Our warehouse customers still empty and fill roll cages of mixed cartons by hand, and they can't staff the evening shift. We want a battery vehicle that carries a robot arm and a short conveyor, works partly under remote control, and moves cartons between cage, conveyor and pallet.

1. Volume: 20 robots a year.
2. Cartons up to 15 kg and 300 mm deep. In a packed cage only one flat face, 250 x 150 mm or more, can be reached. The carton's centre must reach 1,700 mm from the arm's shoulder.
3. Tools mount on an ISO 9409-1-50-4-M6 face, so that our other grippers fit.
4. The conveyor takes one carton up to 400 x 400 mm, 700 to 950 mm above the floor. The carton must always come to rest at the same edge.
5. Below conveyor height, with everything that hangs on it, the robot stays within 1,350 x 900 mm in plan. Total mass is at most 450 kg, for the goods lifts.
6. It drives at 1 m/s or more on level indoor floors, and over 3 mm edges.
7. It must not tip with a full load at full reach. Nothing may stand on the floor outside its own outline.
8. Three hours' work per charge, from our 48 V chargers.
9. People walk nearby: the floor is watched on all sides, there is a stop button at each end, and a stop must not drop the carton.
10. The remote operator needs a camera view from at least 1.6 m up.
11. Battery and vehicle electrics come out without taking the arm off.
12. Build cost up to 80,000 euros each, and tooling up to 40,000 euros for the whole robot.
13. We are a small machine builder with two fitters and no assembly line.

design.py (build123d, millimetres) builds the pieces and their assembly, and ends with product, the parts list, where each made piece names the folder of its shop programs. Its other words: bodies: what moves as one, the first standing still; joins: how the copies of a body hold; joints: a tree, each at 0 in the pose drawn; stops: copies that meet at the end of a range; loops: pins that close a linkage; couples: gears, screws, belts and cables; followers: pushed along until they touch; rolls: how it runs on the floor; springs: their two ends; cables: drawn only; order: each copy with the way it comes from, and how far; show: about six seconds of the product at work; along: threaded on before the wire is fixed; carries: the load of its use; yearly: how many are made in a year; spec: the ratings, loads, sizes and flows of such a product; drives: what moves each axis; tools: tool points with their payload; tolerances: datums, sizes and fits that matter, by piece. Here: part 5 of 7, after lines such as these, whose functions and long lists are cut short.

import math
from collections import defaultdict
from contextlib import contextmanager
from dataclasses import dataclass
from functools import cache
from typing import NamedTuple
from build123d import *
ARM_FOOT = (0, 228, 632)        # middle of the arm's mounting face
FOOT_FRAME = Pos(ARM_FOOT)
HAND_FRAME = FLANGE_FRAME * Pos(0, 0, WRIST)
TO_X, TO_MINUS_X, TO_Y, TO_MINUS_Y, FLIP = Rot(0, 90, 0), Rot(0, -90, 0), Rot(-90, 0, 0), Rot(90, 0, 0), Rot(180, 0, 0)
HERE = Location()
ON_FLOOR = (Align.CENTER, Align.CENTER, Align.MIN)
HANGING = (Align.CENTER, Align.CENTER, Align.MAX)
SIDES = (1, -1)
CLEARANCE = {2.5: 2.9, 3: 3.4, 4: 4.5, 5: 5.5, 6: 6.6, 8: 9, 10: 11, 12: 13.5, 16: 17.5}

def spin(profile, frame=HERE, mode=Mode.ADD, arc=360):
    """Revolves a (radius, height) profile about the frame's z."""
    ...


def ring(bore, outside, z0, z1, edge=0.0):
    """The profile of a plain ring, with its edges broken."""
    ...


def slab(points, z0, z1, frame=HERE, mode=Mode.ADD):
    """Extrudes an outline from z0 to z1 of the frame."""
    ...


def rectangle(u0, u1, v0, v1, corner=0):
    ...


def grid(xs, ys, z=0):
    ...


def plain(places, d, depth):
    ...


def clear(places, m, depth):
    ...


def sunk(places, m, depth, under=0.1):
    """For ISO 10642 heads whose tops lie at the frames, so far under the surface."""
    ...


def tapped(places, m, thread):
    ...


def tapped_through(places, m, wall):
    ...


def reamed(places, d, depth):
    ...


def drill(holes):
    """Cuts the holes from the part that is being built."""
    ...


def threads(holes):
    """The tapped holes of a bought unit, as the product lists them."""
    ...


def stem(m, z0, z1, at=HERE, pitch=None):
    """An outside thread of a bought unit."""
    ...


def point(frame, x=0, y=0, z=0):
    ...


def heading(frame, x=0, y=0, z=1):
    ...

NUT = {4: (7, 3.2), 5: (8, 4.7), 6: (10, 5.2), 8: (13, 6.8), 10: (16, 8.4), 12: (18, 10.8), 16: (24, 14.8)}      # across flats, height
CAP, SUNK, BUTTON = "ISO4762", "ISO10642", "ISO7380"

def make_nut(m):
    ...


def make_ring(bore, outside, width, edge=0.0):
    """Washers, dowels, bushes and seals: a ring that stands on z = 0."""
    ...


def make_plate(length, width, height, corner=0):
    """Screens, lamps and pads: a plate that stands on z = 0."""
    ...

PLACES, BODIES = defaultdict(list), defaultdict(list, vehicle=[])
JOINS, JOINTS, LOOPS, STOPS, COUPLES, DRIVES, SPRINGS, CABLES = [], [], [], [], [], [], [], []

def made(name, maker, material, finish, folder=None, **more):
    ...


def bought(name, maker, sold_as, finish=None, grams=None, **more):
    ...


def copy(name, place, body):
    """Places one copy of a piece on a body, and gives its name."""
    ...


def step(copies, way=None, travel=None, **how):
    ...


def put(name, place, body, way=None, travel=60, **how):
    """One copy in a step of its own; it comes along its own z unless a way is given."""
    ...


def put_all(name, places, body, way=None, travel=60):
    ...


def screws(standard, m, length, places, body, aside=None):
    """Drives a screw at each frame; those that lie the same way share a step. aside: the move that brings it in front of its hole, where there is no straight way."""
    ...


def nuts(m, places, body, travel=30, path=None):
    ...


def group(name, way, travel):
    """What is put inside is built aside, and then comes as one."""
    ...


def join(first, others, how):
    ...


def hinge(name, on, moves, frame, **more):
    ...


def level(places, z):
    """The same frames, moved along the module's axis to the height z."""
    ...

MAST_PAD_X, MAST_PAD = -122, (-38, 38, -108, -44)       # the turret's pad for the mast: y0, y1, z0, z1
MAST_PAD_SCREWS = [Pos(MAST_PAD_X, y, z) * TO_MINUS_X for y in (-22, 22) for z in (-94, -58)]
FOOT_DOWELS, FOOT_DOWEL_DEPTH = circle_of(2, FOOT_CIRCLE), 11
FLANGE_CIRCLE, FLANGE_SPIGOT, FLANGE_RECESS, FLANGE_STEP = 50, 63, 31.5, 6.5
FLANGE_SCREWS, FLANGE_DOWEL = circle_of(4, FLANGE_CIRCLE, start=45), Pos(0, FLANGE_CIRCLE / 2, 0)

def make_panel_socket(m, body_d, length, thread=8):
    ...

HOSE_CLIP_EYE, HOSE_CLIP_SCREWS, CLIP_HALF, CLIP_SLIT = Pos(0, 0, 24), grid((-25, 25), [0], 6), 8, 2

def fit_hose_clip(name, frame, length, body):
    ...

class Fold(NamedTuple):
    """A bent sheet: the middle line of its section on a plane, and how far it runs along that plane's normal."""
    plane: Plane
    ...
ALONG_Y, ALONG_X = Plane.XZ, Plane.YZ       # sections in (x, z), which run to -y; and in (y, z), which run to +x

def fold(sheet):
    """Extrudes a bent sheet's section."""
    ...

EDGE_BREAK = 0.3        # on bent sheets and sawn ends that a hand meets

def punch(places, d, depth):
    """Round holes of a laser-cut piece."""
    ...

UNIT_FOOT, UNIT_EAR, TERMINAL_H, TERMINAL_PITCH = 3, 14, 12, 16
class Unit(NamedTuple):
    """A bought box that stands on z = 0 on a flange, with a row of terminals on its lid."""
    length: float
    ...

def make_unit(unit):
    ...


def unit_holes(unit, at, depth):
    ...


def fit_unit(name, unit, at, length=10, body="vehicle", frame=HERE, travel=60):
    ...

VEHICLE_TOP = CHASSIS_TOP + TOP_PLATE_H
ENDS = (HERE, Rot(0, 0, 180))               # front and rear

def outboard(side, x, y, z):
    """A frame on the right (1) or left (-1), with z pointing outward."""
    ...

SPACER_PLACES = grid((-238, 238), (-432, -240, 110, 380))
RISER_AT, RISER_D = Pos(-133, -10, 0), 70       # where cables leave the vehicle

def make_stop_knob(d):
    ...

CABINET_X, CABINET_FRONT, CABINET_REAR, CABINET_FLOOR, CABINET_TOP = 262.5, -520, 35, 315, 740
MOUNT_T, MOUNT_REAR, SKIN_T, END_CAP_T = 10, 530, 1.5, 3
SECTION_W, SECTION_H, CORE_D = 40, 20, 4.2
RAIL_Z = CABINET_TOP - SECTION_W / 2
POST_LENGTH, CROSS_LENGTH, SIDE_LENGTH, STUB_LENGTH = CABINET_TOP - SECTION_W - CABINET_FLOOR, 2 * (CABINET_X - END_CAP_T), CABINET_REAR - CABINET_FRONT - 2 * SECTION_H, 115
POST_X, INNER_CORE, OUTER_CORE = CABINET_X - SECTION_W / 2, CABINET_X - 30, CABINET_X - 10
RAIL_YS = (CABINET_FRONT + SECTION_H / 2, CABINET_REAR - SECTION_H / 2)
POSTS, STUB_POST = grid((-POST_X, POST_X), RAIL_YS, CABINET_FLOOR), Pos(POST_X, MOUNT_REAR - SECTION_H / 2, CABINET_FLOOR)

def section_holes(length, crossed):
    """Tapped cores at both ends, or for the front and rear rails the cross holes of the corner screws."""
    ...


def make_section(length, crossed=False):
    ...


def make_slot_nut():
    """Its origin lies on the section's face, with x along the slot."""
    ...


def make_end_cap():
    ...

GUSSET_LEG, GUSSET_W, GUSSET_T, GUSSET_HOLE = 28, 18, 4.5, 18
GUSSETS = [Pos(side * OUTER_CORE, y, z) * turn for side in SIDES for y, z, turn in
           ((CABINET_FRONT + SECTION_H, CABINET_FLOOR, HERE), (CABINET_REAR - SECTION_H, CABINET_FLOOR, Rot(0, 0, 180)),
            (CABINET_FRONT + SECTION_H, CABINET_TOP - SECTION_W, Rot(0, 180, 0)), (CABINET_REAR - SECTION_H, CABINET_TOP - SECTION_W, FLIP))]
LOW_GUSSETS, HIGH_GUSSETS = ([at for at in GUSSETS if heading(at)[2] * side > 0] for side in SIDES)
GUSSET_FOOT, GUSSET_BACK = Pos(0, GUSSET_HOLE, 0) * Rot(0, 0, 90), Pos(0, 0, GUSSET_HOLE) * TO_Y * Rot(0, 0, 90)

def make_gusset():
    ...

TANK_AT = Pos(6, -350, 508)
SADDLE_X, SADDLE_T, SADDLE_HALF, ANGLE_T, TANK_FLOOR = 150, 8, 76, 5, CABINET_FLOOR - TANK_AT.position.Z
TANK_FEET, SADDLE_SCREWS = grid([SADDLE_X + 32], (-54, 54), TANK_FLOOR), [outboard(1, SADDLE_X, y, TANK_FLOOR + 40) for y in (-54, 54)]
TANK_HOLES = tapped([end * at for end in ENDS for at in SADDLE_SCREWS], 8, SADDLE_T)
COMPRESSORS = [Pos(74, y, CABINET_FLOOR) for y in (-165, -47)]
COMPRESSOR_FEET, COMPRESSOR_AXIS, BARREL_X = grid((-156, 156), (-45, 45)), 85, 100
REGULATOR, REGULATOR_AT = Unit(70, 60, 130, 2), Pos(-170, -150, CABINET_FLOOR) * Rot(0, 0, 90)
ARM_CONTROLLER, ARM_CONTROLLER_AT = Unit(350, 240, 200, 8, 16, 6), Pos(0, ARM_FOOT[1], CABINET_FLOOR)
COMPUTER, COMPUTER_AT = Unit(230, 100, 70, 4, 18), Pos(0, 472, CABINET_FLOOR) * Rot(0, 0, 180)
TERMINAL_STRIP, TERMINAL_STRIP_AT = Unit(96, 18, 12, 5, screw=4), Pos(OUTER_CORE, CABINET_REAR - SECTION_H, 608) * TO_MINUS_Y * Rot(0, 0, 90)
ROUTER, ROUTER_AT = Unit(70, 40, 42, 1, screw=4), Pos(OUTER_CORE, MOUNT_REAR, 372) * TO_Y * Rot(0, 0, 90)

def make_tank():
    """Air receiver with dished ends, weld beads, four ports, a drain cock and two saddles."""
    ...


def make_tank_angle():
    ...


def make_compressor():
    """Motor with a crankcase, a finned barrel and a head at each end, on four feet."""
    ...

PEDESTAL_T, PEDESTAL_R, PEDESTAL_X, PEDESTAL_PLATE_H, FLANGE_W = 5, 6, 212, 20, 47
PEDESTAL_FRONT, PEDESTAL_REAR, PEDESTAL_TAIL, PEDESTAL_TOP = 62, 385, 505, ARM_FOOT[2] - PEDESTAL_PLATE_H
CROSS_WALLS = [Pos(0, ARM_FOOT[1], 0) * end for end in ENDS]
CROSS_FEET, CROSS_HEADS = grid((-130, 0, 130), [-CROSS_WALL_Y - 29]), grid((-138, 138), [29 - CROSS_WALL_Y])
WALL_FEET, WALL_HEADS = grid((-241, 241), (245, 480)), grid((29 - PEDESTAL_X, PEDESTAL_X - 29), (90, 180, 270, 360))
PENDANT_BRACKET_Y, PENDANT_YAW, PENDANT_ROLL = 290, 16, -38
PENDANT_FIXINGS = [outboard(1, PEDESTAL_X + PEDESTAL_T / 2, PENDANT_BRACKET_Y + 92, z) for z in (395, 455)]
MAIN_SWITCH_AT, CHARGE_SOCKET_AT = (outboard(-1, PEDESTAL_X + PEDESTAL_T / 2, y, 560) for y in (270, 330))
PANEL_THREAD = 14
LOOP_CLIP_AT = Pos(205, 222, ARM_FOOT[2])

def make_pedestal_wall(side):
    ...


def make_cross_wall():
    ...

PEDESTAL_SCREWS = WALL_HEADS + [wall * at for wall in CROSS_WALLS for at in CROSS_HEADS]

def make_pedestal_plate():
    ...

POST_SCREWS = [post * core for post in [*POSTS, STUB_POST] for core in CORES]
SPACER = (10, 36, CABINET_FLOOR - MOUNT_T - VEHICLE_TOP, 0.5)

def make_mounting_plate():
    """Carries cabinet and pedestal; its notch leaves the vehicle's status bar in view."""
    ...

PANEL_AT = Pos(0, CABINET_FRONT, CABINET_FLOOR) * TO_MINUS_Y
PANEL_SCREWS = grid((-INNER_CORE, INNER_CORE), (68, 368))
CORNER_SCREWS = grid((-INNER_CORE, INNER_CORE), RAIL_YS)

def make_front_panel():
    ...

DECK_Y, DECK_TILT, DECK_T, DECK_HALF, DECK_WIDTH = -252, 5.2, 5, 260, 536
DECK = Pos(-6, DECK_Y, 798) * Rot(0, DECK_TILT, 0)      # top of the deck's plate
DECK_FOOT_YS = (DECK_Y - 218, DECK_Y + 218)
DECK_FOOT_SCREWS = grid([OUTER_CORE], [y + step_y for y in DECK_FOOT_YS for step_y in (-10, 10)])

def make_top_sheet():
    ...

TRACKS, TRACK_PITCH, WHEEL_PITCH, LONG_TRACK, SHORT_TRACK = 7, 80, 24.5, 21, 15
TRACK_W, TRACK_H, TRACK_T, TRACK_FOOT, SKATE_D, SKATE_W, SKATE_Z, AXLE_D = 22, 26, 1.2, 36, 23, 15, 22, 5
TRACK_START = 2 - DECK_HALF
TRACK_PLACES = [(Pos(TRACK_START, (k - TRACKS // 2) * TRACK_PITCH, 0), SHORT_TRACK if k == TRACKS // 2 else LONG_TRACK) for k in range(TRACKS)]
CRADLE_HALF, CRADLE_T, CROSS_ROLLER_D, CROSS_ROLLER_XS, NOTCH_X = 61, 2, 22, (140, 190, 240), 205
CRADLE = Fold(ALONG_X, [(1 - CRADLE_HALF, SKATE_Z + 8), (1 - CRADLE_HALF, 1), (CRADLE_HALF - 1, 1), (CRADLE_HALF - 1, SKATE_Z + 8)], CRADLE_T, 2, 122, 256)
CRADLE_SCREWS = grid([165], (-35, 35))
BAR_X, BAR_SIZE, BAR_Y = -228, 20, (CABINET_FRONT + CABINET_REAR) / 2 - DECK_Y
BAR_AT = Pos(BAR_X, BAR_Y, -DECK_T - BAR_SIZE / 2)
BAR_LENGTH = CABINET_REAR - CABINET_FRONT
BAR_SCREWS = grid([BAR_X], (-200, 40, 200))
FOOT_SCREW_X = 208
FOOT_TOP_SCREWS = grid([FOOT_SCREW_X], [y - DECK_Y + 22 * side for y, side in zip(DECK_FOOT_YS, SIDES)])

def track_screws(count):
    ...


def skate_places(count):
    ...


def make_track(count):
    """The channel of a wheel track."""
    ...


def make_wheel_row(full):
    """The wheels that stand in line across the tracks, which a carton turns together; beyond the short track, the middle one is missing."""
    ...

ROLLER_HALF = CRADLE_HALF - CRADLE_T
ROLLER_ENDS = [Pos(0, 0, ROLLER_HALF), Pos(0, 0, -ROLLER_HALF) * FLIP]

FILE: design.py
@cache
def make_roller_axle():
    with BuildPart() as axle:
        Cylinder(4, 2 * ROLLER_HALF)
        drill(tapped(ROLLER_ENDS, 4, 8))
    return axle.part


@cache
def make_cradle():
    with BuildPart() as cradle:
        fold(CRADLE)
        slab(rectangle(NOTCH_X, 260, 12 - CRADLE_HALF, CRADLE_HALF - 12, 4), -1, 4, mode=Mode.SUBTRACT)
        punch([Pos(x, 0, SKATE_Z) * TO_Y for x in CROSS_ROLLER_XS], CLEARANCE[4], CRADLE_HALF + 1)
        punch(CRADLE_SCREWS, CLEARANCE[4], CRADLE_T)
    return cradle.part


DECK_HOLES = (tapped_through([at * screw for at, count in TRACK_PLACES for screw in level(track_screws(count), 0)], 3, DECK_T) + tapped_through(CRADLE_SCREWS, 4, DECK_T)
              + clear(BAR_SCREWS + FOOT_TOP_SCREWS, 5, DECK_T))


@cache
def make_deck_plate():
    y = DECK_WIDTH / 2
    with BuildPart() as plate:
        slab([(-DECK_HALF, -y, 3), (DECK_HALF, -y, 3), (DECK_HALF, -CRADLE_HALF), (NOTCH_X, -CRADLE_HALF, 3), (NOTCH_X, CRADLE_HALF, 3), (DECK_HALF, CRADLE_HALF), (DECK_HALF, y, 3), (-DECK_HALF, y, 3)], -DECK_T, 0)
        drill(DECK_HOLES)
    return plate.part


BAR_ENDS = [Pos(0, side * BAR_LENGTH / 2, 0) * (TO_Y if side > 0 else TO_MINUS_Y) for side in SIDES]
BAR_HOLES = tapped(BAR_ENDS, 6, 16) + tapped([Pos(0, at.position.Y - BAR_Y, BAR_SIZE / 2) for at in BAR_SCREWS], 5, 10)


@cache
def make_deck_bar():
    with BuildPart() as bar:
        Box(BAR_SIZE, BAR_LENGTH, BAR_SIZE)
        drill(BAR_HOLES)
    return bar.part


LEG_T, LEG_SLOT_Z = 3, CABINET_TOP - 10
LEG_TOP = (DECK * BAR_AT).position
LEG_SCREWS = grid((-200, -160), [LEG_SLOT_Z])


@cache
def make_deck_leg():
    """Drawn in x and z of the vehicle."""
    x, z = LEG_TOP.X, LEG_TOP.Z
    with BuildPart() as leg:
        slab([(x - 10, z + 8, 3), (x - 10, LEG_SLOT_Z - 10, 3), (-148, LEG_SLOT_Z - 10, 3), (-148, LEG_SLOT_Z + 10, 3), (x + 10, LEG_SLOT_Z + 10, 3), (x + 10, z + 8, 3)], 0, LEG_T)
        punch(LEG_SCREWS, CLEARANCE[4], LEG_T)
        punch([Pos(x, z, 0)], CLEARANCE[6], LEG_T)
    return leg.part


def under_deck(x, depth):
    """x and z of a point so deep under the deck's plate."""
    at = (DECK * Pos(x, 0, -DECK_T - depth)).position
    return at.X, at.Z


FOOT_T, FOOT_BASE = 3, CABINET_TOP + SKIN_T
FOOT_BEND = under_deck(FOOT_SCREW_X + 21, FOOT_T / 2)
DECK_FOOT = Fold(ALONG_Y, [(CABINET_X - 1, FOOT_BASE + FOOT_T / 2), (FOOT_BEND[0], FOOT_BASE + FOOT_T / 2), FOOT_BEND, under_deck(FOOT_SCREW_X - 10, FOOT_T / 2)], FOOT_T, 3, -32, 32)
DECK_FOOT_HOLES = clear([Pos(0, -DECK_Y, 0) * DECK * Pos(FOOT_SCREW_X, side * 22, -DECK_T) for side in SIDES], 5, FOOT_T)


@cache
def make_deck_foot():
    with BuildPart() as foot:
        fold(DECK_FOOT)
        punch(grid([OUTER_CORE], (-10, 10), FOOT_BASE), CLEARANCE[4], FOOT_T + 1)
        drill(DECK_FOOT_HOLES)
    return foot.part


# Measured from the side rail's upper slot; its top stays 5 under the shoulder. A carton's 0.4 J on 150 mm of it: 77 MPa
STOP_RAIL_T, STOP_RAIL_LOW, STOP_RAIL_TOP = 5, -28, 122
STOP_RAIL_AT = Pos(CABINET_X, DECK_Y, LEG_SLOT_Z) * ALONG_X.location
STOP_RAIL_SCREWS = grid([64 * k - 224 for k in range(8)], [0], STOP_RAIL_T)


@cache
def make_stop_rail():
    """Drawn in the vehicle's y and z."""
    with BuildPart() as rail:
        slab(rectangle(-DECK_WIDTH / 2, DECK_WIDTH / 2, STOP_RAIL_LOW, STOP_RAIL_TOP, 8), 0, STOP_RAIL_T)
        chamfer(rail.faces().filter_by(Plane.XY).edges(), EDGE_BREAK)
        punch(STOP_RAIL_SCREWS, CLEARANCE[4], STOP_RAIL_T)
    return rail.part


# ---- Teach pendant

PENDANT_L, PENDANT_W, PENDANT_T, BRACKET_T = 264, 218, 42, 5
PENDANT_BACK = Pos(314, 182, 428) * Rot(0, 0, -PENDANT_YAW) * TO_X * Rot(0, 0, 90)      # x along it, y up, z out of its screen
PENDANT_AT = PENDANT_BACK * Rot(0, 0, PENDANT_ROLL)
# It hangs by two headed studs in slots that are open at the top, and lifts off
STUD_D, STUD_HEAD, STUD_Y, STUD_XS, BRACKET_LOW, BRACKET_TOP = 8, 14, 22, (-25, 25), 380, 470
PENDANT_OUTLET, PENDANT_GLAND = Pos(PENDANT_L / 2, -40, PENDANT_T / 2) * TO_X, 30       # the cable's gland and bend guard
PENDANT_STOP = Pos(-PENDANT_L / 2 + 32, PENDANT_W / 2 - 40, PENDANT_T)


def behind_pendant(along):
    at = (PENDANT_BACK * Pos(along, 0, -BRACKET_T / 2)).position
    return at.X, at.Y


BRACKET_WALL = PEDESTAL_X + (PEDESTAL_T + BRACKET_T) / 2
PENDANT_BRACKET = Fold(Plane.XY, [(BRACKET_WALL, PENDANT_BRACKET_Y + 106), (BRACKET_WALL, PENDANT_BRACKET_Y), behind_pendant((PENDANT_BRACKET_Y - behind_pendant(0)[1]) / math.cos(math.radians(PENDANT_YAW))),
                                  behind_pendant(-45)], BRACKET_T, 5, BRACKET_LOW, BRACKET_TOP)


@cache
def make_pendant_bracket():
    with BuildPart() as bracket:
        fold(PENDANT_BRACKET)
        punch(PENDANT_FIXINGS, CLEARANCE[5], BRACKET_T + 1)
        half, floor, top = STUD_D / 2 + 0.2, STUD_Y - STUD_D / 2, BRACKET_TOP - PENDANT_BACK.position.Z
        for x in STUD_XS:
            slab([(x - half, floor, 3), (x + half, floor, 3), (x + half, top - 6), (x + half + 4, top), (x - half - 4, top), (x - half, top - 6)], -BRACKET_T - 1, 1, PENDANT_BACK, Mode.SUBTRACT)
    return bracket.part


@cache
def make_pendant():
    with BuildPart() as pendant:
        slab(rectangle(-PENDANT_L / 2, PENDANT_L / 2, -PENDANT_W / 2, PENDANT_W / 2, 18), 0, PENDANT_T)
        fillet(pendant.edges().filter_by(Plane.XY), 7)
        slab(rectangle(-72, 116, -92, 92, 3), PENDANT_T - 1, PENDANT_T, mode=Mode.SUBTRACT)
        spin(ring(0, 18, 0, 2, 0.6), Pos(PENDANT_STOP.position.X, -62, PENDANT_T))
        spin(ring(0, 5, 0, 0.8), Pos(121, -84, PENDANT_T))
        spin([(0, 0), (12, 0), (12, 12), (10, 12), (6, PENDANT_GLAND), (0, PENDANT_GLAND)], PENDANT_OUTLET)
        neck = -BRACKET_T - 0.3
        for at in grid(STUD_XS, [STUD_Y]):
            spin([(0, 0), (STUD_D / 2, 0), (STUD_D / 2, neck), (STUD_HEAD / 2, neck, -1), (STUD_HEAD / 2, neck - 3), (0, neck - 3)], Rot(0, 0, -PENDANT_ROLL) * at)
    return pendant.part


COMPRESSOR = "oil-free twin-piston air compressor 48 V 350 W, 38 Nl/min at 7 bar, with check valve and thermal cut-out"
PENDANT = "teach pendant 264 x 218 x 42, 24 V 10 W, with emergency stop, enabling switch and hanging studs"
TRACK = "wheel conveyor rail, 23 mm ball-bearing wheels at 24.5 pitch"
ROLLER = "conveyor roller 22 x 116 with ball bearings"
PEDESTAL_PAINT = "#96968f paint"
made("Cabinet post", (make_section, POST_LENGTH), "aluminium 6063-T6", "aluminium")
made("Cross rail", (make_section, CROSS_LENGTH, True), "aluminium 6063-T6", "aluminium")
made("Side rail", (make_section, SIDE_LENGTH), "aluminium 6063-T6", "aluminium")
made("Router post", (make_section, STUB_LENGTH), "aluminium 6063-T6", "aluminium")
made("Mounting plate", (make_mounting_plate,), "mild steel S235", "zinc steel")       # it carries the arm's moment to the spacers, and keeps the centre of gravity low
made("Spacer", (make_ring, *SPACER), "aluminium 6061-T6", "aluminium")
made("Tank angle", (make_tank_angle,), "mild steel S235", "zinc steel")
made("Front panel", (make_front_panel,), "stainless steel 304", "stainless steel")
made("Top sheet", (make_top_sheet,), "stainless steel 304", "stainless steel")
made("Right pedestal wall", (make_pedestal_wall, 1), "mild steel S235", PEDESTAL_PAINT)
made("Left pedestal wall", (make_pedestal_wall, -1), "mild steel S235", PEDESTAL_PAINT)
made("Cross wall", (make_cross_wall,), "mild steel S235", PEDESTAL_PAINT)
made("Pedestal plate", (make_pedestal_plate,), "aluminium 6061-T6", "aluminium")
made("Deck plate", (make_deck_plate,), "aluminium 6061-T6", "aluminium")
made("Deck bar", (make_deck_bar,), "aluminium 6061-T6", "aluminium")
made("Deck leg", (make_deck_leg,), "mild steel S235", "zinc steel")
made("Deck foot", (make_deck_foot,), "mild steel S235", "zinc steel")
made("Roller cradle", (make_cradle,), "mild steel S235", "zinc steel")
made("Stop rail", (make_stop_rail,), "aluminium 6061-T6", "aluminium")
made("Pendant bracket", (make_pendant_bracket,), "mild steel S235", "zinc steel")
bought("Slot nut", (make_slot_nut,), "T-slot nut M4 for 20 series, slot 6", "zinc steel", material="steel", threads=[{**stem(4, -0.6, -5.7), "male": False}])
bought("Gusset", (make_gusset,), f"die-cast corner bracket {GUSSET_LEG} x {GUSSET_LEG} for 20 series", "aluminium", material="aluminium")
bought("Weld nut", (make_nut, 8), "hexagon weld nut M8", "steel", material="steel", threads=[{**stem(8, 0, NUT[8][1]), "male": False}])
bought("End cap", (make_end_cap,), "end cap for 20 x 40 slotted section", "black plastic", material="PA6")
bought("Foot dowel", (make_ring, 0, 8, 20, 0.8), "ISO2338 8x20")
bought("Air tank", (make_tank,), "air receiver 25 l, 10 bar, with safety valve, drain and pressure switch", "#c3c5c8 paint", 9500, material="steel", threads=threads(TANK_HOLES))
bought("Compressor", (make_compressor,), COMPRESSOR, "#2e2f33 paint", 6300, material="aluminium")
bought("Filter regulator", (make_unit, REGULATOR), "air filter regulator G1/4, 5 bar", "#c9ccce plastic", 450, material="aluminium")
bought("Arm controller", (make_unit, ARM_CONTROLLER), "robot controller for 48 V DC, 60 A peak, with a 24 V logic supply input, safety inputs and brake resistor", "#303236 paint", 12000, material="steel")
bought("Computer", (make_unit, COMPUTER), "fanless industrial computer 24 V 90 W", "blackened steel", 2800, material="aluminium")
bought("Main switch", (make_panel_socket, 22, 30, 12, PANEL_THREAD), "key switch 22 mm, 48 V 3 A", "black plastic", 40, material="PA6", threads=[stem(22, 0, -PANEL_THREAD, pitch=1.5)])
bought("Charging socket", (make_panel_socket, 22, 30, 16, PANEL_THREAD), "charging socket 22 mm with cap, two poles, 60 V 30 A", "black plastic", 30, material="PA6", threads=[stem(22, 0, -PANEL_THREAD, pitch=1.5)])
bought("Terminal strip", (make_unit, TERMINAL_STRIP), "terminal strip 48 V 30 A with compressor relays", "white plastic", 90, material="PA6-GF30 V0")
bought("Router", (make_unit, ROUTER), "wireless router 24 V 6 W", "white plastic", 180, material="ABS")
bought("Wheel track", (make_track, LONG_TRACK), TRACK, "zinc steel", material="steel")
bought("Short wheel track", (make_track, SHORT_TRACK), TRACK, "zinc steel", material="steel")
bought("Row of track wheels", (make_wheel_row, True), TRACK, "zinc steel", 18 * TRACKS, material="steel")
bought("Short row of track wheels", (make_wheel_row, False), TRACK, "zinc steel", 18 * (TRACKS - 1), material="steel")
bought("Cross roller", (make_ring, 8.1, CROSS_ROLLER_D, 2 * ROLLER_HALF - 0.6, 0.8), ROLLER, "#c9c9c4 paint", 60, material="aluminium")
bought("Cross roller axle", (make_roller_axle,), ROLLER, "zinc steel", material="steel", threads=threads(tapped(ROLLER_ENDS, 4, 8)))
bought("Pendant", (make_pendant,), PENDANT, "#3a3b3f plastic", 700, material="ABS")
bought("Pendant screen", (make_plate, 185, 181, 0.9, 3), PENDANT, "#55565c plastic", 70, material="glass")
bought("Pendant stop collar", (make_ring, 0, 36, 8, 1), PENDANT, "#e5b722 plastic", 10, material="ABS")
bought("Pendant stop knob", (make_stop_knob, 32), PENDANT, "#dc4632 plastic", 10, material="ABS")


def fit_section(name, at, nut_places, way):
    """Slides the slot nuts in from the section's end, and sets it in its place."""
    if not nut_places:
        return put(name, at, "vehicle", way, 30)
    with group(f"{name.lower()} {len(PLACES[name]) + 1}", way, 30):
        section = put(name, at, "vehicle")
        put_all("Slot nut", nut_places, "vehicle", heading(at), 560)
    return section


def on_floor(unit, at):
    return [at * screw * Pos(0, 0, -UNIT_FOOT) for screw in unit.screws()]


def fit_gussets(places):
    for at in places:
        side = math.copysign(1, at.position.X)
        put("Gusset", at, "vehicle", [side, 0, 0], 30)
        screws(BUTTON, 4, 10, [at * seat * Pos(0, 0, GUSSET_T) for seat in (GUSSET_FOOT, GUSSET_BACK)], "vehicle", [100 * side, 0, 0])


def fit_cross_wall(which, wall, way):
    with group(f"{which} cross wall", way, 320):
        join(put("Cross wall", wall, "vehicle"), put_all("Weld nut", [wall * at * FLIP for at in level(CROSS_HEADS, PEDESTAL_TOP - PEDESTAL_T)], "vehicle", travel=10), "weld")
    screws(CAP, 8, 16, [wall * at for at in level(CROSS_FEET, CABINET_FLOOR + PEDESTAL_T)], "vehicle")

def build_cabinet():
    up, upright = [0, 0, 1], Rot(0, 0, 90)
    put_all("Spacer", level(SPACER_PLACES, VEHICLE_TOP), "vehicle", travel=10)
    with group("mounting plate", up, 20):
        join(put("Mounting plate", HERE, "vehicle"), put("Riser grommet", RISER_AT * Pos(0, 0, CABINET_FLOOR), "vehicle", travel=20), "glue")
        for post in POSTS:
            x, y, _ = post.position
            panel_nuts = [PANEL_AT * at * upright for at in PANEL_SCREWS if at.position.X * x > 0]
            gusset_nuts = [at * GUSSET_BACK for at in GUSSETS if at.position.X * x > 0 and abs(at.position.Y - y) < SECTION_H]
            fit_section("Cabinet post", post, gusset_nuts + (panel_nuts if y < 0 else on_floor(TERMINAL_STRIP, TERMINAL_STRIP_AT) if x > 0 else []), up)
        fit_section("Router post", STUB_POST, on_floor(ROUTER, ROUTER_AT), up)
        screws(CAP, 5, 25, [at * Pos(0, 0, -MOUNT_T) * FLIP for at in POST_SCREWS], "vehicle")
    weld_nuts = [at * FLIP for at in level(WALL_HEADS, PEDESTAL_TOP - PEDESTAL_T)]
    for name, side in zip(("Right pedestal wall", "Left pedestal wall"), SIDES):
        with group(name.lower(), [side, 0, 0], 100):
            join(put(name, HERE, "vehicle"), put_all("Weld nut", [at for at in weld_nuts if at.position.X * side > 0], "vehicle", travel=10), "weld")
    screws(CAP, 8, 55, [at for at in level(SPACER_PLACES, CABINET_FLOOR) if at.position.Y < 0], "vehicle")
    screws(CAP, 8, 60, [at for at in level(SPACER_PLACES, CABINET_FLOOR + PEDESTAL_T) if at.position.Y > 0], "vehicle")
    screws(CAP, 8, 16, level(WALL_FEET, CABINET_FLOOR + PEDESTAL_T), "vehicle")
    fit_cross_wall("front", CROSS_WALLS[0], up)
    plate = put("Pedestal plate", Pos(0, 0, PEDESTAL_TOP), "vehicle", travel=20)
    # The controller goes in and out at the rear, behind the computer and the rear cross wall; the arm stays on, parked upright
    put("Arm controller", ARM_CONTROLLER_AT, "vehicle", [0, 1, 0], 450)
    screws(CAP, ARM_CONTROLLER.screw, 12, [ARM_CONTROLLER_AT * at for at in ARM_CONTROLLER.screws()], "vehicle")
    fit_cross_wall("rear", CROSS_WALLS[1], [0, 1, 0])
    screws(CAP, 8, 35, level(PEDESTAL_SCREWS, ARM_FOOT[2]), "vehicle")
    fit_unit("Computer", COMPUTER, COMPUTER_AT, 12)
    fit_hose_clip("Loop clip", LOOP_CLIP_AT, 12, "vehicle")
    for name, at in (("Main switch", MAIN_SWITCH_AT), ("Charging socket", CHARGE_SOCKET_AT)):
        put(name, at, "vehicle", travel=20)
        put("Ring nut M22", at * Pos(0, 0, -PEDESTAL_T) * FLIP, "vehicle", travel=12)
    join(plate, put_all("Foot dowel", [FOOT_FRAME * at for at in level(FOOT_DOWELS, -10)], "vehicle", travel=20), "press")

    fit_gussets(LOW_GUSSETS)
    put_all("Tank angle", [TANK_AT * end for end in ENDS], "vehicle", travel=10)
    screws(CAP, 8, 16, [TANK_AT * end * at for end in ENDS for at in level(TANK_FEET, TANK_FLOOR + ANGLE_T)], "vehicle")
    put("Air tank", TANK_AT, "vehicle", up, 400)
    screws(CAP, 8, 16, [TANK_AT * hole.at * Pos(0, 0, ANGLE_T) for hole in TANK_HOLES], "vehicle")
    for pump in COMPRESSORS:
        put("Compressor", pump, "vehicle", up, 400)
        screws(CAP, 5, 25, [pump * at for at in level(COMPRESSOR_FEET, 18)], "vehicle")
    fit_unit("Filter regulator", REGULATOR, REGULATOR_AT, 12)
    fit_unit("Router", ROUTER, ROUTER_AT, 8, travel=20)

    cross_rails = [Pos(0, sum(RAIL_YS) / 2, 0) * end * Pos(-CROSS_LENGTH / 2, (RAIL_YS[0] - RAIL_YS[1]) / 2, RAIL_Z) * TO_X for end in ENDS]
    legs = [Pos(0, CABINET_FRONT, 0) * TO_MINUS_Y, Pos(0, CABINET_REAR + LEG_T, 0) * TO_MINUS_Y]
    leg_faces = [[legs[0] * at for at in LEG_SCREWS], [legs[1] * at * Pos(0, 0, LEG_T) * FLIP for at in LEG_SCREWS]]
    stop_faces = [STOP_RAIL_AT * at for at in level(STOP_RAIL_SCREWS, 0)]
    with group("top frame", up, 30):
        for side in SIDES:
            fit_section("Side rail", Pos(side * OUTER_CORE, CABINET_FRONT + SECTION_H, RAIL_Z) * TO_Y * upright,
                        [at * GUSSET_FOOT for at in HIGH_GUSSETS if at.position.X * side > 0]
                        + (stop_faces + [at * upright for at in level(DECK_FOOT_SCREWS, CABINET_TOP)] if side > 0 else []), [side, 0, 0])
        for rail, faces in zip(cross_rails, leg_faces):
            section = fit_section("Cross rail", rail, faces, heading(rail, 0, -1, 0))
            screws(SUNK, 5, 35, [rail * hole.at * Pos(0, 0, -0.1) for hole in section_holes(CROSS_LENGTH, True) if hole.sink], "vehicle")
            join(section, [put("End cap", rail * end, "vehicle", travel=10) for end in (FLIP, Pos(0, 0, CROSS_LENGTH))], "press")
    put("Top sheet", Pos(0, 0, CABINET_TOP), "vehicle", travel=10)
    screws(BUTTON, 5, 55, level(CORNER_SCREWS, FOOT_BASE), "vehicle")
    fit_gussets(HIGH_GUSSETS)
    fit_unit("Terminal strip", TERMINAL_STRIP, TERMINAL_STRIP_AT, 8, travel=20)
    put("Front panel", PANEL_AT, "vehicle", travel=20)
    screws(BUTTON, 4, 6, [PANEL_AT * at for at in level(PANEL_SCREWS, SKIN_T)], "vehicle")

    hook = put("Pendant bracket", HERE, "vehicle", [1, 0, 0], 100)
    screws(CAP, 5, 10, [at * Pos(0, 0, BRACKET_T) for at in PENDANT_FIXINGS], "vehicle")
    pendant, *_ = step([copy("Pendant", PENDANT_AT, "pendant"), copy("Pendant screen", PENDANT_AT * Pos(22, 0, PENDANT_T - 1), "pendant"), copy("Pendant stop collar", PENDANT_AT * PENDANT_STOP, "pendant"),
                        copy("Pendant stop knob", PENDANT_AT * PENDANT_STOP * Pos(0, 0, 8), "pendant")], up, 40)
    JOINTS.append({"name": "pendant", "type": "slide", "on": "vehicle", "moves": "pendant", "at": point(PENDANT_BACK, y=STUD_Y), "axis": up, "range": [0, PENDANT_W], "comes_out": True})
    STOPS.append({"joint": "pendant", "at": 0, "between": [pendant, hook]})
    build_deck(legs, leg_faces)


def build_deck(legs, leg_faces):
    up = heading(DECK)
    put_all("Deck foot", [Pos(0, y, 0) for y in DECK_FOOT_YS], "vehicle", travel=10)
    screws(CAP, 4, 10, level(DECK_FOOT_SCREWS, FOOT_BASE + FOOT_T), "vehicle")
    for leg, faces in zip(legs, leg_faces):
        put("Deck leg", leg, "vehicle", heading(faces[0]), 10)
        screws(BUTTON, 4, 8, [at * Pos(0, 0, LEG_T) for at in faces], "vehicle")
    put("Deck bar", DECK * BAR_AT, "vehicle", travel=30)
    screws(BUTTON, 6, 16, [DECK * BAR_AT * at * Pos(0, 0, LEG_T) for at in BAR_ENDS], "vehicle")
    put("Deck plate", DECK, "vehicle", travel=10)
    screws(BUTTON, 5, 14, [DECK * at for at in BAR_SCREWS], "vehicle")
    screws(BUTTON, 5, 14, [DECK * at for at in FOOT_TOP_SCREWS], "vehicle")
    nuts(5, [DECK * at * FLIP for at in level(FOOT_TOP_SCREWS, -DECK_T - FOOT_T)], "vehicle", 8)
    tracks = [copy("Wheel track" if count == LONG_TRACK else "Short wheel track", DECK * at, "vehicle") for at, count in TRACK_PLACES]
    for k, axle in enumerate(skate_places(LONG_TRACK), 1):
        row, name = DECK * Pos(TRACK_START, 0, 0) * axle, f"wheel row {k}"
        tracks.append(copy("Row of track wheels" if k <= SHORT_TRACK else "Short row of track wheels", row, name))
        hinge(name, "vehicle", name, row * Pos(0, 0, TRACK_PITCH))
    step(tracks, up, 10)
    screws(CAP, 3, 6, [DECK * at * screw for at, count in TRACK_PLACES for screw in track_screws(count)], "vehicle")
    with group("cross rollers", up, 40):
        put("Roller cradle", DECK, "vehicle")
        for number, x in enumerate(CROSS_ROLLER_XS, 1):
            axle, name = DECK * Pos(x, 0, SKATE_Z) * TO_Y, f"cross roller {number}"
            step([copy("Cross roller axle", axle, "vehicle"), copy("Cross roller", axle * Pos(0, 0, 0.3 - ROLLER_HALF), name)], up, 30)
            screws(BUTTON, 4, 8, [axle * at * Pos(0, 0, CRADLE_T) for at in ROLLER_ENDS], "vehicle")
            hinge(name, "vehicle", name, axle)
    screws(BUTTON, 4, 8, [DECK * at for at in level(CRADLE_SCREWS, CRADLE_T)], "vehicle")


def fit_stop_rail():
    put("Stop rail", STOP_RAIL_AT, "vehicle", travel=20)
    screws(BUTTON, 4, 10, [STOP_RAIL_AT * at for at in STOP_RAIL_SCREWS], "vehicle")


# ================================================================ Suction hand
# In the hand's frame z points from the tool flange to the carton, and y is up.

HAND_X, HAND_TOP, HAND_BOTTOM, HAND_PLATE_T, TRUSS_T = 105, 50, -285, 6, 3
BACK_Z, CUP_PLATE_Z = 36, 130
CUP_FACE = CUP_PLATE_Z + HAND_PLATE_T
CUP_PITCH, CUP_D, CUP_H, CUP_HEX, CUP_STEM = 54, 50, 44, 6, 10
CUP_COLUMNS, CUP_ROWS = [(k - 1.5) * CUP_PITCH for k in range(4)], [17 - k * CUP_PITCH for k in range(6)]
CUPS = grid(CUP_COLUMNS, CUP_ROWS, CUP_FACE)
BARB_END = -HAND_PLATE_T - 10
# An uncovered cup leaks 0.7 Nl/min of an ejector's 13: with four of its six cups open a zone keeps -67 kPa, past the air-saving point of -60. Eight cups then hold 44 N m of peel, twice the rated carton's
CUP_BORE, CUP_BLEED = 3, 0.3
ZONES = grid((-CUP_PITCH, CUP_PITCH), (CUP_ROWS[1], CUP_ROWS[4]), BACK_Z + HAND_PLATE_T)       # six cups, a manifold and an ejector each
MANIFOLD_L, MANIFOLD_W, MANIFOLD_H, OUTLET_X, OUTLET_Y = 96, 36, 14, 11, 34
MANIFOLD_SCREWS = grid([0], (-17, 17), MANIFOLD_H)
EJECTORS = [Pos(x, -185, BACK_Z) * Rot(0, 180, 0) for x in (88, 24, -24, -88)]
EJECTOR_L, EJECTOR_W, EJECTOR_H = 104, 22, 40
EJECTOR_SCREWS = grid([0], (-EJECTOR_L / 2 - 6, EJECTOR_L / 2 + 6), 3)
SUPPLY_PORT, VACUUM_PORT = Pos(0, -EJECTOR_L / 2, 14) * TO_MINUS_Y, Pos(0, EJECTOR_L / 2, 14) * TO_Y      # push-in: 8 mm at the lower end, 6 mm at the upper
MANIFOLD_INLET = Pos(0, MANIFOLD_L / 2, MANIFOLD_H / 2) * TO_Y
TUBE_WINDOW = (-92, 92, -112, -90)
SPLITTER_AT = Pos(0, -72, BACK_Z) * Rot(0, 180, 0)
SPLITTER = Unit(84, 20, 14, 5, screw=4)
TRUSS_BAYS, TRUSS_BAR = 3, 9
TRUSS_SCREW_YS = [HAND_BOTTOM + 20 + k * (HAND_TOP - HAND_BOTTOM - 40) / 3 for k in range(4)]
TOOL_POINT = (0, (CUP_ROWS[0] + CUP_ROWS[-1]) / 2, CUP_FACE + CUP_HEX + CUP_H)
HOSE_CLIP_AT = Pos(HAND_X + TRUSS_T, -8, BACK_Z + 10) * ALONG_X.location


# The adapter stays on the flange. The finished hand slides over it with its hub; four side screws, spaced to fit one way only, hold it
ADAPTER_D, ADAPTER_H, HAND_HUB_D, HUB_MOUTH, HUB_FLOOR, HUB_PILOT = 66, 21, 84, 2, 28, 30
HUB_SCREWS = [Rot(0, 0, angle) * Pos(HAND_HUB_D / 2 - 0.6, 0, 11) * TO_X for angle in (15, 165, 200, 340)]


def adapter_profile():
    r, spigot = ADAPTER_D / 2 - 0.02, FLANGE_RECESS / 2 - 0.04      # e8 in the recess of the ISO 9409-1 flange, so that the dowel finds its hole too
    return [(10, -6), (spigot, -6, -0.8), (spigot, 0), (r, 0, -0.5), (r, ADAPTER_H, -0.5), (10, ADAPTER_H)]


ADAPTER_HOLES = (clear(level(FLANGE_SCREWS, ADAPTER_H), 6, ADAPTER_H) + reamed([FLANGE_DOWEL * FLIP], 6, 8.5)
                 + tapped([at * Pos(0, 0, 0.6 - (HAND_HUB_D - ADAPTER_D) / 2) for at in HUB_SCREWS], 6, 13))


def hand_hub_profile():
    r, bore, pilot, end = HAND_HUB_D / 2, ADAPTER_D / 2, HUB_PILOT / 2 - 0.1, BACK_Z + HAND_PLATE_T - 1
    return [(bore, HUB_MOUTH, -1), (r, HUB_MOUTH, -0.8), (r, BACK_Z, -0.8), (pilot, BACK_Z), (pilot, end, -0.8), (10, end), (10, HUB_FLOOR), (bore - 2.5, HUB_FLOOR), (bore - 2.5, ADAPTER_H), (bore, ADAPTER_H)]


HAND_HUB_HOLES = (tapped_through(level(FLANGE_SCREWS, BACK_Z), 6, BACK_Z - HUB_FLOOR) + reamed(level([FLANGE_DOWEL], BACK_Z), 6, BACK_Z - HUB_FLOOR + 1)
                  + sunk(HUB_SCREWS, 6, (HAND_HUB_D - ADAPTER_D) / 2, 0.6))


@cache
def make_hand_hub():
    with BuildPart() as hub:
        spin(hand_hub_profile())
        drill(HAND_HUB_HOLES)
    return hub.part


@cache
def make_hand_adapter():
    with BuildPart() as adapter:
        spin(adapter_profile())
        drill(ADAPTER_HOLES)
    return adapter.part


def edge_holes(z):
    return tapped([outboard(side, HAND_X, y, z + HAND_PLATE_T / 2) for side in SIDES for y in TRUSS_SCREW_YS], 3, 8)


BACK_PLATE_HOLES = (edge_holes(BACK_Z) + tapped_through([zone * at for zone in ZONES for at in level(MANIFOLD_SCREWS, 0)], 4, HAND_PLATE_T)
                    + tapped_through([ejector * at for ejector in EJECTORS for at in level(EJECTOR_SCREWS, 0)], 3, HAND_PLATE_T) + unit_holes(SPLITTER, SPLITTER_AT, HAND_PLATE_T)
                    + reamed(level([FLANGE_DOWEL], BACK_Z + HAND_PLATE_T), 6, HAND_PLATE_T + 1))


@cache
def make_back_plate():
    with BuildPart() as plate:
        slab(rectangle(-HAND_X, HAND_X, HAND_BOTTOM, HAND_TOP), BACK_Z, BACK_Z + HAND_PLATE_T)
        for window in (TUBE_WINDOW, (-92, -10, -275, -256), (10, 92, -275, -256), (-14, 14, -240, -135), (-95, -76, -60, 10), (76, 95, -60, 10)):
            slab(rectangle(*window, 6), BACK_Z, BACK_Z + HAND_PLATE_T, mode=Mode.SUBTRACT)
        punch(level(FLANGE_SCREWS, BACK_Z), CLEARANCE[6], HAND_PLATE_T)
        punch([Pos(0, 0, BACK_Z)], HUB_PILOT, HAND_PLATE_T)
        drill(BACK_PLATE_HOLES)
    return plate.part


CUP_PLATE_HOLES = edge_holes(CUP_PLATE_Z) + tapped_through(CUPS, CUP_STEM, HAND_PLATE_T)


@cache
def make_cup_plate():
    with BuildPart() as plate:
        slab(rectangle(-HAND_X, HAND_X, HAND_BOTTOM, HAND_TOP), CUP_PLATE_Z, CUP_FACE)
        punch(grid([x + CUP_PITCH / 2 for x in CUP_COLUMNS[:-1]], [y - CUP_PITCH / 2 for y in CUP_ROWS[:-1]], CUP_FACE), 38, HAND_PLATE_T)
        drill(CUP_PLATE_HOLES)
    return plate.part


TRUSS_SCREWS = grid(TRUSS_SCREW_YS, (BACK_Z + HAND_PLATE_T / 2, CUP_PLATE_Z + HAND_PLATE_T / 2))

TRUSS_HOLES = tapped_through([Pos(HOSE_CLIP_AT.position.Y + at.position.X, HOSE_CLIP_AT.position.Z, TRUSS_T) for at in HOSE_CLIP_SCREWS], 3, TRUSS_T)


@cache
def make_truss():
    """Drawn in the hand's y and z: each bay has a K of braces."""
    near, far, bay = BACK_Z + 16, CUP_FACE - 14, (HAND_TOP - HAND_BOTTOM - 24 + TRUSS_BAR) / TRUSS_BAYS
    with BuildPart() as truss:
        slab(rectangle(HAND_BOTTOM, HAND_TOP, BACK_Z - 3, CUP_FACE + 3, 3), 0, TRUSS_T)
        for k in range(TRUSS_BAYS):
            y0 = HAND_BOTTOM + 12 + k * bay
            y1, mid, gap = y0 + bay - TRUSS_BAR, y0 + (bay - TRUSS_BAR) / 2, TRUSS_BAR * 0.6
            for window in ([(y0 + gap, near), (y1 - gap, near), (mid, far - 1.6 * gap)], [(y0, near + 1.6 * gap), (mid - gap, far), (y0, far)], [(y1, near + 1.6 * gap), (y1, far), (mid + gap, far)]):
                slab([(*corner, 2) for corner in window], 0, TRUSS_T, mode=Mode.SUBTRACT)
        punch(TRUSS_SCREWS, CLEARANCE[3], TRUSS_T)
        drill(TRUSS_HOLES)
    return truss.part


@cache
def make_cup_fitting():
    """Threaded stem with a hose barb, a hexagon and a flow valve. Air that rushes into an uncovered cup shuts the valve, as drawn, and only its bleed hole is left; on a carton its spring opens the whole bore."""
    with BuildPart() as fitting:
        with BuildSketch():
            RegularPolygon(8.5, 6, major_radius=False)
        extrude(amount=CUP_HEX)
        spin([(0, BARB_END), (2.6, BARB_END), (2.6, -HAND_PLATE_T - 1), (CUP_STEM / 2, -HAND_PLATE_T - 1), (CUP_STEM / 2, 0), (0, 0)])
        spin([(0, BARB_END), (CUP_BORE / 2, BARB_END), (CUP_BORE / 2, 0), (CUP_BLEED / 2, 0), (CUP_BLEED / 2, 1), (CUP_BORE / 2, 1), (CUP_BORE / 2, CUP_HEX), (0, CUP_HEX)], mode=Mode.SUBTRACT)
    return fitting.part


@cache
def make_cup():
    """Bellows of two and a half folds, with a lip."""
    r = CUP_D / 2
    folds = [(11, 0), (12, 4), (r - 2, 10), (14, 16), (r - 1, 23), (15, 30), (r - 3, 36), (r, CUP_H)]
    with BuildPart() as cup:
        spin([(2, 0), *folds, *[(u - 2.5, max(v, 3)) for u, v in reversed(folds[1:])], (2, 4)])
    return cup.part


def outlets():
    return grid((-OUTLET_X, OUTLET_X), (OUTLET_Y, 0, -OUTLET_Y), MANIFOLD_H + 6)


@cache
def make_manifold():
    with BuildPart() as manifold:
        slab(rectangle(-MANIFOLD_W / 2, MANIFOLD_W / 2, -MANIFOLD_L / 2, MANIFOLD_L / 2, 4), 0, MANIFOLD_H)
        with Locations(outlets()):
            Cylinder(5.5, 6, align=HANGING)
        punch(MANIFOLD_SCREWS, CLEARANCE[4], MANIFOLD_H)
        drill(plain([MANIFOLD_INLET], 6, 14))
    return manifold.part


@cache
def make_ejector():
    """Valve, nozzle, filter and vacuum switch in one slim body."""
    half, w = EJECTOR_L / 2, EJECTOR_W / 2
    with BuildPart() as ejector:
        slab([(-half - 11, 0), (half + 11, 0), (half + 11, 3), (half, 3), (half, EJECTOR_H, 3), (12, EJECTOR_H), (12, EJECTOR_H - 9), (-8, EJECTOR_H - 9), (-8, EJECTOR_H - 3), (-half, EJECTOR_H - 3, 3), (-half, 3), (-half - 11, 3)],
             -w, w, ALONG_X.location)
        punch(EJECTOR_SCREWS, CLEARANCE[3], 3)
        drill(plain([SUPPLY_PORT], 8, 14) + plain([VACUUM_PORT], 6, 14))
    return ejector.part


BELLOWS = "bellows suction cup 50 mm, 2.5 folds, with M10 fitting and self-closing flow valve, 0.3 mm bleed"
made("Hand adapter", (make_hand_adapter,), "aluminium 6061-T6", "aluminium")
made("Hand hub", (make_hand_hub,), "aluminium 6061-T6", "aluminium")
made("Back plate", (make_back_plate,), "aluminium 6061-T6", "aluminium")
made("Cup plate", (make_cup_plate,), "aluminium 6061-T6", "aluminium")
made("Truss", (make_truss,), "aluminium 6061-T6", "aluminium")
bought("Flange dowel", (make_ring, 0, 6, 14, 0.6), "ISO2338 6x14")
bought("Cup fitting", (make_cup_fitting,), BELLOWS, "aluminium", material="aluminium", threads=[stem(CUP_STEM, 0, -HAND_PLATE_T - 1)])
bought("Suction cup", (make_cup,), BELLOWS, "#1f9e58 rubber", 16, material="TPU")
bought("Vacuum manifold", (make_manifold,), "push-in manifold, six 6 mm outlets", "#2b2c30 plastic", 45, material="PBT-GF30")
bought("Ejector", (make_ejector,), "compact vacuum ejector, 0.7 mm nozzle, uses 22 Nl/min, draws 13 Nl/min, -85 kPa, with normally open 24 V 1 W valve, check valve, air-saving vacuum switch, blow-off and RS-485", "#e6e6e4 plastic", 120, material="PBT-GF30")
bought("Air splitter", (make_unit, SPLITTER), "push-in distributor, one 10 mm inlet and four 8 mm outlets", "white plastic", 40, material="PBT-GF30")


def build_hand():
    frame, body = HAND_FRAME, "hand"
    ahead, back = heading(frame), heading(frame, z=-1)
    with group("adapter", ahead, 20):
        adapter = put("Hand adapter", frame, body)
        join(adapter, put("Flange dowel", frame * FLANGE_DOWEL * Pos(0, 0, -6), body, back, 15), "press")
    screws(CAP, 6, 30, [frame * at for at in level(FLANGE_SCREWS, ADAPTER_H)], body)
    with group("hand", ahead, 40):
        put("Back plate", frame, body)
        hub = put("Hand hub", frame, body, back, 20)
        join(hub, put("Flange dowel", frame * FLANGE_DOWEL * Pos(0, 0, HUB_FLOOR), body, travel=20), "press")
        screws(CAP, 6, 14, [frame * at for at in level(FLANGE_SCREWS, BACK_Z + HAND_PLATE_T)], body)
        put_all("Vacuum manifold", [frame * zone for zone in ZONES], body, travel=10)
        screws(CAP, 4, 20, [frame * zone * at for zone in ZONES for at in MANIFOLD_SCREWS], body)
        put_all("Ejector", [frame * at for at in EJECTORS], body, travel=10)
        screws(CAP, 3, 8, [frame * ejector * at for ejector in EJECTORS for at in EJECTOR_SCREWS], body)
        fit_unit("Air splitter", SPLITTER, SPLITTER_AT, 8, body, frame, 10)
        trusses = [frame * Pos(x, 0, 0) * ALONG_X.location for x in (HAND_X, -HAND_X - TRUSS_T)]
        truss_screws = [[outboard(side, HAND_X + TRUSS_T, y, z + HAND_PLATE_T / 2) for side in SIDES for y in TRUSS_SCREW_YS] for z in (BACK_Z, CUP_PLATE_Z)]
        for truss, side in zip(trusses, SIDES):
            put("Truss", truss, body, heading(frame, side, 0, 0), 10)
        screws(BUTTON, 3, 10, [frame * at for at in truss_screws[0]], body)
        fit_hose_clip("Hose clip", frame * HOSE_CLIP_AT, 10, body)
        with group("cup plate", ahead, 40):
            plate = put("Cup plate", frame, body)
            for at in CUPS:
                step([copy("Cup fitting", frame * at, body), copy("Suction cup", frame * at * Pos(0, 0, CUP_HEX), body)], ahead, 25)
        screws(BUTTON, 3, 10, [frame * at for at in truss_screws[1]], body)
    screws(SUNK, 6, 20, [frame * at for at in HUB_SCREWS], body)
    return plate


# ================================================================ Camera mast: it rides on the turret, opposite the shoulder

BOOM_T, BOOM_TOP = 20, -12
BOOM_CLIP_AT = Pos(MAST_PAD_X - BOOM_T, 95, -76) * TO_MINUS_X * Rot(0, 0, 180)
MAST_Y, MAST_W, MAST_D, MAST_WALL, MAST_CORNER = -265, 80, 60, 3, 5
MAST_AT = Pos(MAST_PAD_X - BOOM_T - MAST_D / 2, MAST_Y, -100)
POST_H, INNER_W, INNER_D, INNER_START, INNER_H = 375, 73, 53, 255, 480
MAST_BOLTS = [Pos(MAST_D / 2, y, z) * TO_X for y in (-20, 20) for z in (18, 68)]
HEIGHT_BOLTS = (280, 320)
CAMERA_BAR_T, CAMERA_BAR_HALF = 3, 118
MAST_TOP = INNER_START + INNER_H
CAMERA_BAR = Fold(ALONG_Y, [(INNER_D / 2 + 1.5, MAST_TOP - 105), (INNER_D / 2 + 1.5, MAST_TOP + 7.5), (-48, MAST_TOP + 7.5)], CAMERA_BAR_T, 4, -CAMERA_BAR_HALF, CAMERA_BAR_HALF)
CAMERA_BAR_SCREWS = [Pos(INNER_D / 2, y, MAST_TOP - z) * TO_X for y in (-20, 20) for z in (30, 85)]
SIDE_CAMERAS = [Pos(INNER_D / 2 + CAMERA_BAR_T, side * 84, MAST_TOP - 55) * TO_X for side in SIDES]
SIDE_CAMERA_SCREWS = [at * FLIP for at in grid((-18, 18), [0])]
HUB, HUB_AT = Unit(90, 66, 36, 4, screw=3), Pos(-INNER_D / 2, 0, 560) * TO_MINUS_X
PAN_AT = Pos(-10, 0, MAST_TOP + 9)
PAN_SCREWS = [at * FLIP for at in grid([0], (-26, 26))]
PAN_BASE_H, TILT_Z, EYE_R = 70, 165, 46


@cache
def make_boom():
    """Drawn in the turret's y and z."""
    y0, _, z0, z1 = MAST_PAD
    far, y1 = MAST_Y - MAST_W / 2, BOOM_CLIP_AT.position.Y + 35
    with BuildPart() as boom:
        slab([(far, z0, 6), (y1, z0, 6), (y1, z1, 6), (y0 + 20, z1, 20), (y0 - 20, BOOM_TOP, 20), (far, BOOM_TOP, 6)], 0, BOOM_T)
        for window in ([(-60, -94), (-100, -28), (-140, -94)], [(-118, -26), (-198, -26), (-158, -92)]):
            slab([(*corner, 6) for corner in window], 0, BOOM_T, mode=Mode.SUBTRACT)
        drill(BOOM_HOLES)
    return boom.part


BOOM_HOLES = (clear([Pos(at.position.Y, at.position.Z, BOOM_T) for at in MAST_PAD_SCREWS], 8, BOOM_T)
              + tapped_through([Pos((MAST_AT * at).position.Y, (MAST_AT * at).position.Z, BOOM_T) for at in MAST_BOLTS], 6, BOOM_T)
              + tapped([Pos(BOOM_CLIP_AT.position.Y, BOOM_CLIP_AT.position.Z + at.position.X, 0) * FLIP for at in HOSE_CLIP_SCREWS], 3, 8))
MAST_POST_HOLES = clear(MAST_BOLTS, 6, MAST_WALL + 1) + plain([at * Pos(0, 0, -MAST_D) * FLIP for at in MAST_BOLTS], 12, MAST_WALL + 1) + clear([Pos(MAST_D / 2, 0, z) * TO_X for z in HEIGHT_BOLTS], 6, MAST_D)
INNER_POST_HOLES = (clear([Pos(INNER_D / 2, 0, z) * TO_X for z in HEIGHT_BOLTS], 6, INNER_D) + clear(CAMERA_BAR_SCREWS, 5, MAST_WALL) + unit_holes(HUB, HUB_AT, MAST_WALL))


def box_tube(depth, width, z0, z1):
    slab(rectangle(-depth / 2, depth / 2, -width / 2, width / 2, MAST_CORNER), z0, z1)
    slab(rectangle(MAST_WALL - depth / 2, depth / 2 - MAST_WALL, MAST_WALL - width / 2, width / 2 - MAST_WALL, MAST_CORNER - MAST_WALL), z0, z1, mode=Mode.SUBTRACT)


@cache
def make_mast_post():
    with BuildPart() as post:
        box_tube(MAST_D, MAST_W, 0, POST_H)
        chamfer(post.faces().filter_by(Plane.XY).edges(), EDGE_BREAK)
        drill(MAST_POST_HOLES)
    return post.part


@cache
def make_inner_post():
    with BuildPart() as post:
        box_tube(INNER_D, INNER_W, INNER_START, MAST_TOP)
        drill(INNER_POST_HOLES)
    return post.part


PLUG_LENGTH, PLUG_W, PLUG_H = INNER_D - 2 * MAST_WALL - 0.1, 20, 60
PLUG_AT = Pos(-PLUG_LENGTH / 2, 0, sum(HEIGHT_BOLTS) / 2) * TO_X
PLUG_HOLES = clear([Pos(PLUG_AT.position.Z - z, 0, PLUG_LENGTH) for z in HEIGHT_BOLTS], 6, PLUG_LENGTH)


@cache
def make_mast_plug():
    """Keeps the height bolts from crushing the posts."""
    with BuildPart() as plug:
        Box(PLUG_H, PLUG_W, PLUG_LENGTH, align=ON_FLOOR)
        drill(PLUG_HOLES)
    return plug.part


BACKING_T = 8                   # plates behind the posts' thin walls
FOOT_PLATE_AT, NUT_PLATE_AT = (Pos(depth / 2 - MAST_WALL - BACKING_T, 0, 0) * ALONG_X.location for depth in (MAST_D, INNER_D))
FOOT_PLATE = (MAST_W - 12, 3, 83, tuple(clear([Pos(at.position.Y, at.position.Z, BACKING_T) for at in MAST_BOLTS], 6, BACKING_T)))
NUT_PLATE = (INNER_W - 12, MAST_TOP - 98, MAST_TOP - 18, tuple(tapped_through([Pos(at.position.Y, at.position.Z, BACKING_T) for at in CAMERA_BAR_SCREWS], 5, BACKING_T)))


def make_backing_plate(width, z0, z1, holes):
    with BuildPart() as plate:
        slab(rectangle(-width / 2, width / 2, z0, z1, 3), 0, BACKING_T)
        drill(holes)
    return plate.part


@cache
def make_mast_collar():
    """Closes the gap where the inner post leaves the outer one."""
    with BuildPart() as collar:
        slab(rectangle(-MAST_D / 2 - 9, MAST_D / 2 + 9, -MAST_W / 2 - 9, MAST_W / 2 + 9, 12), -34, 12)
        chamfer(collar.edges().group_by(Axis.Z)[-1], 4)
        slab(rectangle(-MAST_D / 2 - 0.15, MAST_D / 2 + 0.15, -MAST_W / 2 - 0.15, MAST_W / 2 + 0.15, 5), -34, 0, mode=Mode.SUBTRACT)
        slab(rectangle(-INNER_D / 2 - 0.3, INNER_D / 2 + 0.3, -INNER_W / 2 - 0.3, INNER_W / 2 + 0.3, 5), 0, 12, mode=Mode.SUBTRACT)
    return collar.part


@cache
def make_camera_bar():
    with BuildPart() as bar:
        fold(CAMERA_BAR)
        for side in SIDES:
            slab(rectangle(-50, INNER_D, side * 46, side * 130), MAST_TOP - 12, MAST_TOP + 20, mode=Mode.SUBTRACT)
        punch(CAMERA_BAR_SCREWS, CLEARANCE[5], CAMERA_BAR_T + 1)
        punch([camera * at for camera in SIDE_CAMERAS for at in SIDE_CAMERA_SCREWS] + [PAN_AT * at for at in PAN_SCREWS], CLEARANCE[4], CAMERA_BAR_T + 1)
        punch(SIDE_CAMERAS, 14, CAMERA_BAR_T + 1)
    return bar.part


@cache
def make_side_camera():
    with BuildPart() as camera:
        slab(rectangle(-30, 30, -30, 30, 6), 0, 44)
        spin([(0, 44), (17, 44), (17, 58, -1), (13, 58), (11, 55), (0, 55)])
        drill(tapped(SIDE_CAMERA_SCREWS, 4, 7))
    return camera.part


@cache
def make_pan_base():
    with BuildPart() as base:
        spin([(0, 0), (36, 0), (36, PAN_BASE_H - 14, 8), (28, PAN_BASE_H), (0, PAN_BASE_H)])
        drill(tapped(PAN_SCREWS, 4, 7))
    return base.part


@cache
def make_pan_yoke():
    inner, outer, low = EYE_R - 7.9, EYE_R + 6, TILT_Z - EYE_R - 6
    with BuildPart() as yoke:
        spin(ring(0, 52, PAN_BASE_H + 0.05, low - 8, 1))
        slab([(-outer, low - 12, 14), (outer, low - 12, 14), (outer, TILT_Z + 20, 4), (inner, TILT_Z + 20), (inner, low, 4), (-inner, low, 4), (-inner, TILT_Z + 20), (-outer, TILT_Z + 20, 4)], -20, 20, ALONG_X.location)
        spin(ring(0, 12, -inner, inner), Pos(0, 0, TILT_Z) * TO_Y)
    return yoke.part

@cache
def make_camera_eye():
    """A ball with flat cheeks and two lenses; its origin is the tilt axis."""
    with BuildPart() as eye:
        Sphere(EYE_R, rotation=(90, 0, 0))
        with Locations([Pos(EYE_R - 16, side * 17, 0) * TO_X for side in SIDES]):
            Cylinder(12, 17, align=ON_FLOOR)
        Box(200, 2 * EYE_R - 16, 200, mode=Mode.INTERSECT)
        punch([TO_Y], 12.1, EYE_R)
    return eye.part


PAN_TILT = "pan-tilt stereo camera with two geared servo motors, 24 V 12 W"
made("Boom", (make_boom,), "aluminium 6061-T6", "#26272b paint")
made("Mast post", (make_mast_post,), "aluminium 6063-T6", "#d5d6d6 paint")
made("Inner mast post", (make_inner_post,), "aluminium 6063-T6", "aluminium")
made("Mast plug", (make_mast_plug,), "aluminium 6061-T6", "aluminium")
made("Mast foot plate", (make_backing_plate, *FOOT_PLATE), "aluminium 6061-T6", "aluminium")
made("Mast nut plate", (make_backing_plate, *NUT_PLATE), "aluminium 6061-T6", "aluminium")
made("Mast collar", (make_mast_collar,), "PA12", "white plastic")
made("Camera bar", (make_camera_bar,), "aluminium 5052-H32", "aluminium")
bought("Side camera", (make_side_camera,), "depth camera 24 V 5 W", "#a9aaa4 paint", 260, material="aluminium", threads=threads(tapped(SIDE_CAMERA_SCREWS, 4, 7)))
bought("Camera hub", (make_unit, HUB), "Ethernet switch with power outputs, 24 V 30 W", "#5c5f63 paint", 240, material="aluminium")
bought("Pan base", (make_pan_base,), PAN_TILT, "#303134 plastic", 320, material="ABS", threads=threads(tapped(PAN_SCREWS, 4, 7)))
bought("Pan yoke", (make_pan_yoke,), PAN_TILT, "#303134 plastic", 200, material="ABS")
bought("Camera eye", (make_camera_eye,), PAN_TILT, "#232427 plastic", 280, material="ABS")
